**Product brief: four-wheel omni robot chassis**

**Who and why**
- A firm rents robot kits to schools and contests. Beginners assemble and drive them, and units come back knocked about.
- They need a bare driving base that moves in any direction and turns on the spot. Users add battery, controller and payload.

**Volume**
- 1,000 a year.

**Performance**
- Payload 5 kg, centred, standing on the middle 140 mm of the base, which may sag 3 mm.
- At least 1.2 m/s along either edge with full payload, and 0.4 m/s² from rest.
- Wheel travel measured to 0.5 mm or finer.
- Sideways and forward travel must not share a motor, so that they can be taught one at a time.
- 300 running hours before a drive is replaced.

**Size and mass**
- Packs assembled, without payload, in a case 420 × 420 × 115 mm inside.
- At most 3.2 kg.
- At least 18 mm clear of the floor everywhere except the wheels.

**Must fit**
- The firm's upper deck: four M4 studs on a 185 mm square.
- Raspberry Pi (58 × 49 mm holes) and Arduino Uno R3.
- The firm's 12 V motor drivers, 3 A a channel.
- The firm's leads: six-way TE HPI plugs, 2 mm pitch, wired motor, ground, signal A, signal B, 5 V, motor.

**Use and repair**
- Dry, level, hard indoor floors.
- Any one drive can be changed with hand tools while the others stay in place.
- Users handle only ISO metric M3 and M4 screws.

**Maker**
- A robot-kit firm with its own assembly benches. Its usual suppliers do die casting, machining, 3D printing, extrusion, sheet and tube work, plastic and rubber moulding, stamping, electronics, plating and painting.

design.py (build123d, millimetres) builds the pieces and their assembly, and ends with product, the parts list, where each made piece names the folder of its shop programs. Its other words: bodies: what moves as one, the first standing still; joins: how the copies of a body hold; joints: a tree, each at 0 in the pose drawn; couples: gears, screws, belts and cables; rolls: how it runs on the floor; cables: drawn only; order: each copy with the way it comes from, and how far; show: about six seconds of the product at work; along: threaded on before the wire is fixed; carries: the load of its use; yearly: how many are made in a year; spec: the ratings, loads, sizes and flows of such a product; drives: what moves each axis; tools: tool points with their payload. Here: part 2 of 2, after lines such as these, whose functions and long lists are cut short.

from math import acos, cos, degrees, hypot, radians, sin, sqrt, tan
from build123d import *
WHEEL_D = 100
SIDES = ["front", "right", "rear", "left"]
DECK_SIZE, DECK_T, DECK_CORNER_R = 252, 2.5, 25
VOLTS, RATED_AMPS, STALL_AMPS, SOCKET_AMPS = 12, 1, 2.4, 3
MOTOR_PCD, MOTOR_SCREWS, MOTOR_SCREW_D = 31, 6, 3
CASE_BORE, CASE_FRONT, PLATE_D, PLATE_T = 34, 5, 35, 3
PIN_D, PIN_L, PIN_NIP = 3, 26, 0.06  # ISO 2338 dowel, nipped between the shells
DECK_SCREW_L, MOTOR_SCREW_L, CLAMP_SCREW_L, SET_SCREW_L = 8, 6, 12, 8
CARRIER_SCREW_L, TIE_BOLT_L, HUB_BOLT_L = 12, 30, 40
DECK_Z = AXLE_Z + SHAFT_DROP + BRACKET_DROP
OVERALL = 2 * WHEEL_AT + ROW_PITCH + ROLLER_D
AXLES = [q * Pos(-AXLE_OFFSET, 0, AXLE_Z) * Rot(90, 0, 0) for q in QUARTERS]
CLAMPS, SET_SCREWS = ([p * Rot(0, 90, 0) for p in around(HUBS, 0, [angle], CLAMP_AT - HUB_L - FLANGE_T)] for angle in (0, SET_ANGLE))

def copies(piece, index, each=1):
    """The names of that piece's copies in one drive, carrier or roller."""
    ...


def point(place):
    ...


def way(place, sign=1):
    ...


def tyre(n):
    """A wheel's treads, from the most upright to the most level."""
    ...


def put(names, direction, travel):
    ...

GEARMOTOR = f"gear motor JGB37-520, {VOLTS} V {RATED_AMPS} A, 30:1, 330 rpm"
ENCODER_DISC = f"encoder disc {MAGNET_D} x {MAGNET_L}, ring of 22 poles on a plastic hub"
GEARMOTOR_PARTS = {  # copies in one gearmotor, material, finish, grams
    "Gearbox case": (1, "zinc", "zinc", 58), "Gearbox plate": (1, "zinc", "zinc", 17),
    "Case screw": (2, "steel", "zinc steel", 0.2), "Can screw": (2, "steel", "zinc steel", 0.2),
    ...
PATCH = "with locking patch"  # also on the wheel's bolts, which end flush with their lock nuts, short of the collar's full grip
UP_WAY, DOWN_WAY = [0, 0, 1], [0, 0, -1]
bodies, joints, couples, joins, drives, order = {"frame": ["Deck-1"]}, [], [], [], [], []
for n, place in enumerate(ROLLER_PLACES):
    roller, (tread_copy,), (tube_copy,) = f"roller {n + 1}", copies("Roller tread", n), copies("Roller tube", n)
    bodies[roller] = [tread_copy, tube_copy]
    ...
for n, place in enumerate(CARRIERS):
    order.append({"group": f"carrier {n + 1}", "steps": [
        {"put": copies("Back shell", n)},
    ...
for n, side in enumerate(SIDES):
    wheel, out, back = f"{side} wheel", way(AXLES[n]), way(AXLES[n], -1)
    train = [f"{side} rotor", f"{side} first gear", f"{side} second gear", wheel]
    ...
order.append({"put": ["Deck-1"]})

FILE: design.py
for n in range(len(SIDES)):
    order += [put(copies("Bracket", n), DOWN_WAY, 20), put(copies("Deck screw", n, 4), UP_WAY, 15), put(copies("Deck nut", n, 4), DOWN_WAY, 10)]
for n, side in enumerate(SIDES):
    order += [put([f"@{side} motor"], way(AXLES[n], -1), 30), put(copies("Motor screw", n, MOTOR_SCREWS), way(AXLES[n]), 30)]
for n, side in enumerate(SIDES):
    order += [put([f"@{side} wheel"], way(AXLES[n]), 30), put(copies("Set screw", n), way(SET_SCREWS[n]), 15)]

pieces = {
    "Deck": {"folder": "deck", "material": "aluminium 6061-T6", "finish": "black anodised"},
    "Bracket": {"folder": "bracket", "material": "mild steel S235", "finish": "black paint"},
    "Hub": {"folder": "hub", "material": "aluminium 6061-T6", "finish": "aluminium"},
    "Face shell": {"folder": "face_shell", "material": "PA6-GF30", "finish": "#55585c plastic"},
    "Back shell": {"folder": "back_shell", "material": "PA6-GF30", "finish": "#55585c plastic"},
    "Roller tread": {"folder": "roller_tread", "material": "rubber NR", "finish": "black rubber"},
    "Roller tube": {"folder": "roller_tube", "material": "brass C360", "finish": "brass"},
    "Encoder board": {"folder": "encoder_board", "material": "FR4", "finish": "#1f8a4c plastic"},  # solder mask
    "Socket": {"bought": f"TE HPI 440055-6 six-way socket {SOCKET_AMPS} A", "material": "PA6", "finish": "white plastic", "grams": 0.4},
    "Encoder magnet": {"bought": ENCODER_DISC, "material": "ferrite", "finish": "#4a4a4e plastic", "grams": 1},
    "Magnet hub": {"bought": ENCODER_DISC, "material": "PP", "finish": "#2c2c30 plastic", "grams": 0.3},
    "Roller pin": {"bought": f"ISO2338 {PIN_D}x{PIN_L}"},
    "Deck screw": {"bought": f"ISO7045 M3x{DECK_SCREW_L} {PATCH}", "finish": "blackened steel"},
    "Deck nut": {"bought": "ISO4032 M3", "finish": "stainless steel"},
    "Motor screw": {"bought": f"ISO7045 M3x{MOTOR_SCREW_L} {PATCH}", "finish": "blackened steel"},
    "Clamp screw": {"bought": f"ISO4762 M4x{CLAMP_SCREW_L} {PATCH}", "finish": "stainless steel"},
    "Set screw": {"bought": f"ISO4026 M4x{SET_SCREW_L} {PATCH}", "finish": "stainless steel"},
    "Carrier screw": {"bought": f"ISO4762 M4x{CARRIER_SCREW_L} {PATCH}", "finish": "stainless steel"},
    "Carrier nut": {"bought": "ISO4032 M4", "finish": "stainless steel"},
    "Tie bolt": {"bought": f"ISO4762 M4x{TIE_BOLT_L} {PATCH}", "finish": "stainless steel"},
    "Hub bolt": {"bought": f"ISO4762 M4x{HUB_BOLT_L} {PATCH}", "finish": "stainless steel"},
    "Lock nut": {"bought": "ISO10511 M4", "finish": "stainless steel"},
    **{piece: {"bought": GEARMOTOR, "material": material, "finish": finish, "grams": grams}
       for piece, (_, material, finish, grams) in GEARMOTOR_PARTS.items()},
}
pieces["Gearbox case"]["threads"] = [{"male": False, "d": MOTOR_SCREW_D, "pitch": 0.5, "from": point(p), "to": point(p * Pos(0, 0, -CASE_FRONT))}
                                     for p in PolarLocations(MOTOR_PCD / 2, MOTOR_SCREWS)]

product = {
    "name": "Four-wheel omni chassis",
    "yearly": 1000,
    "pieces": pieces,
    "bodies": bodies,
    "joins": joins,
    "joints": joints,
    "couples": couples,
    "drives": drives,
    "tools": [{"on": "Deck-1", "at": [0, 0, DECK_Z + DECK_T], "payload_kg": 5}],
    "carries": [{"on": ["Deck-1"], "newtons": 50}],
    # The chassis has no supply or leads of its own: its electrics end at the four sockets.
    # Motor rail, 12 V, 1 A rated and 2.4 A stalled a motor: from the buyer's battery, stop switch and H-bridge to socket pins 1 and 6,
    # and by 1.5 mm tracks to the two brush terminals. Socket and tracks bear 3 A. The H-bridge brakes a motor before it reverses it.
    # The buyer's 10 A fuse guards only the battery's leads. A stall heats a winding by 40 K a second, so each H-bridge must
    # switch off when its current has been over the rated 1 A for 5 s, or its encoder has stood still under power for 1 s.
    # Sensor rail, 5 V, 20 mA a board: from the buyer's controller to pins 5 and 2; channels A and B leave on pins 3 and 4.
    "cables": [],
    "order": order,
    # On the diagonal all four wheels drive, and each slides as far along its axle on its rollers. The chassis also travels
    # every other way and turns on the spot, and the rollers on the floor spin
    "rolls": {"along": [1, -1, 0], "wheels": [[f"{side} wheel", *tyre(n)] for n, side in enumerate(SIDES)]},
    "show": [{"move": {"roll": 350}, "seconds": 1.8}, {"move": {"roll": -250}, "seconds": 2.7}, {"move": {"roll": 0}, "seconds": 1.5}],
    "spec": {"grams": 2730, "size": [OVERALL, OVERALL, WHEEL_D], "volts": VOLTS, "watts": len(SIDES) * VOLTS * RATED_AMPS},
}
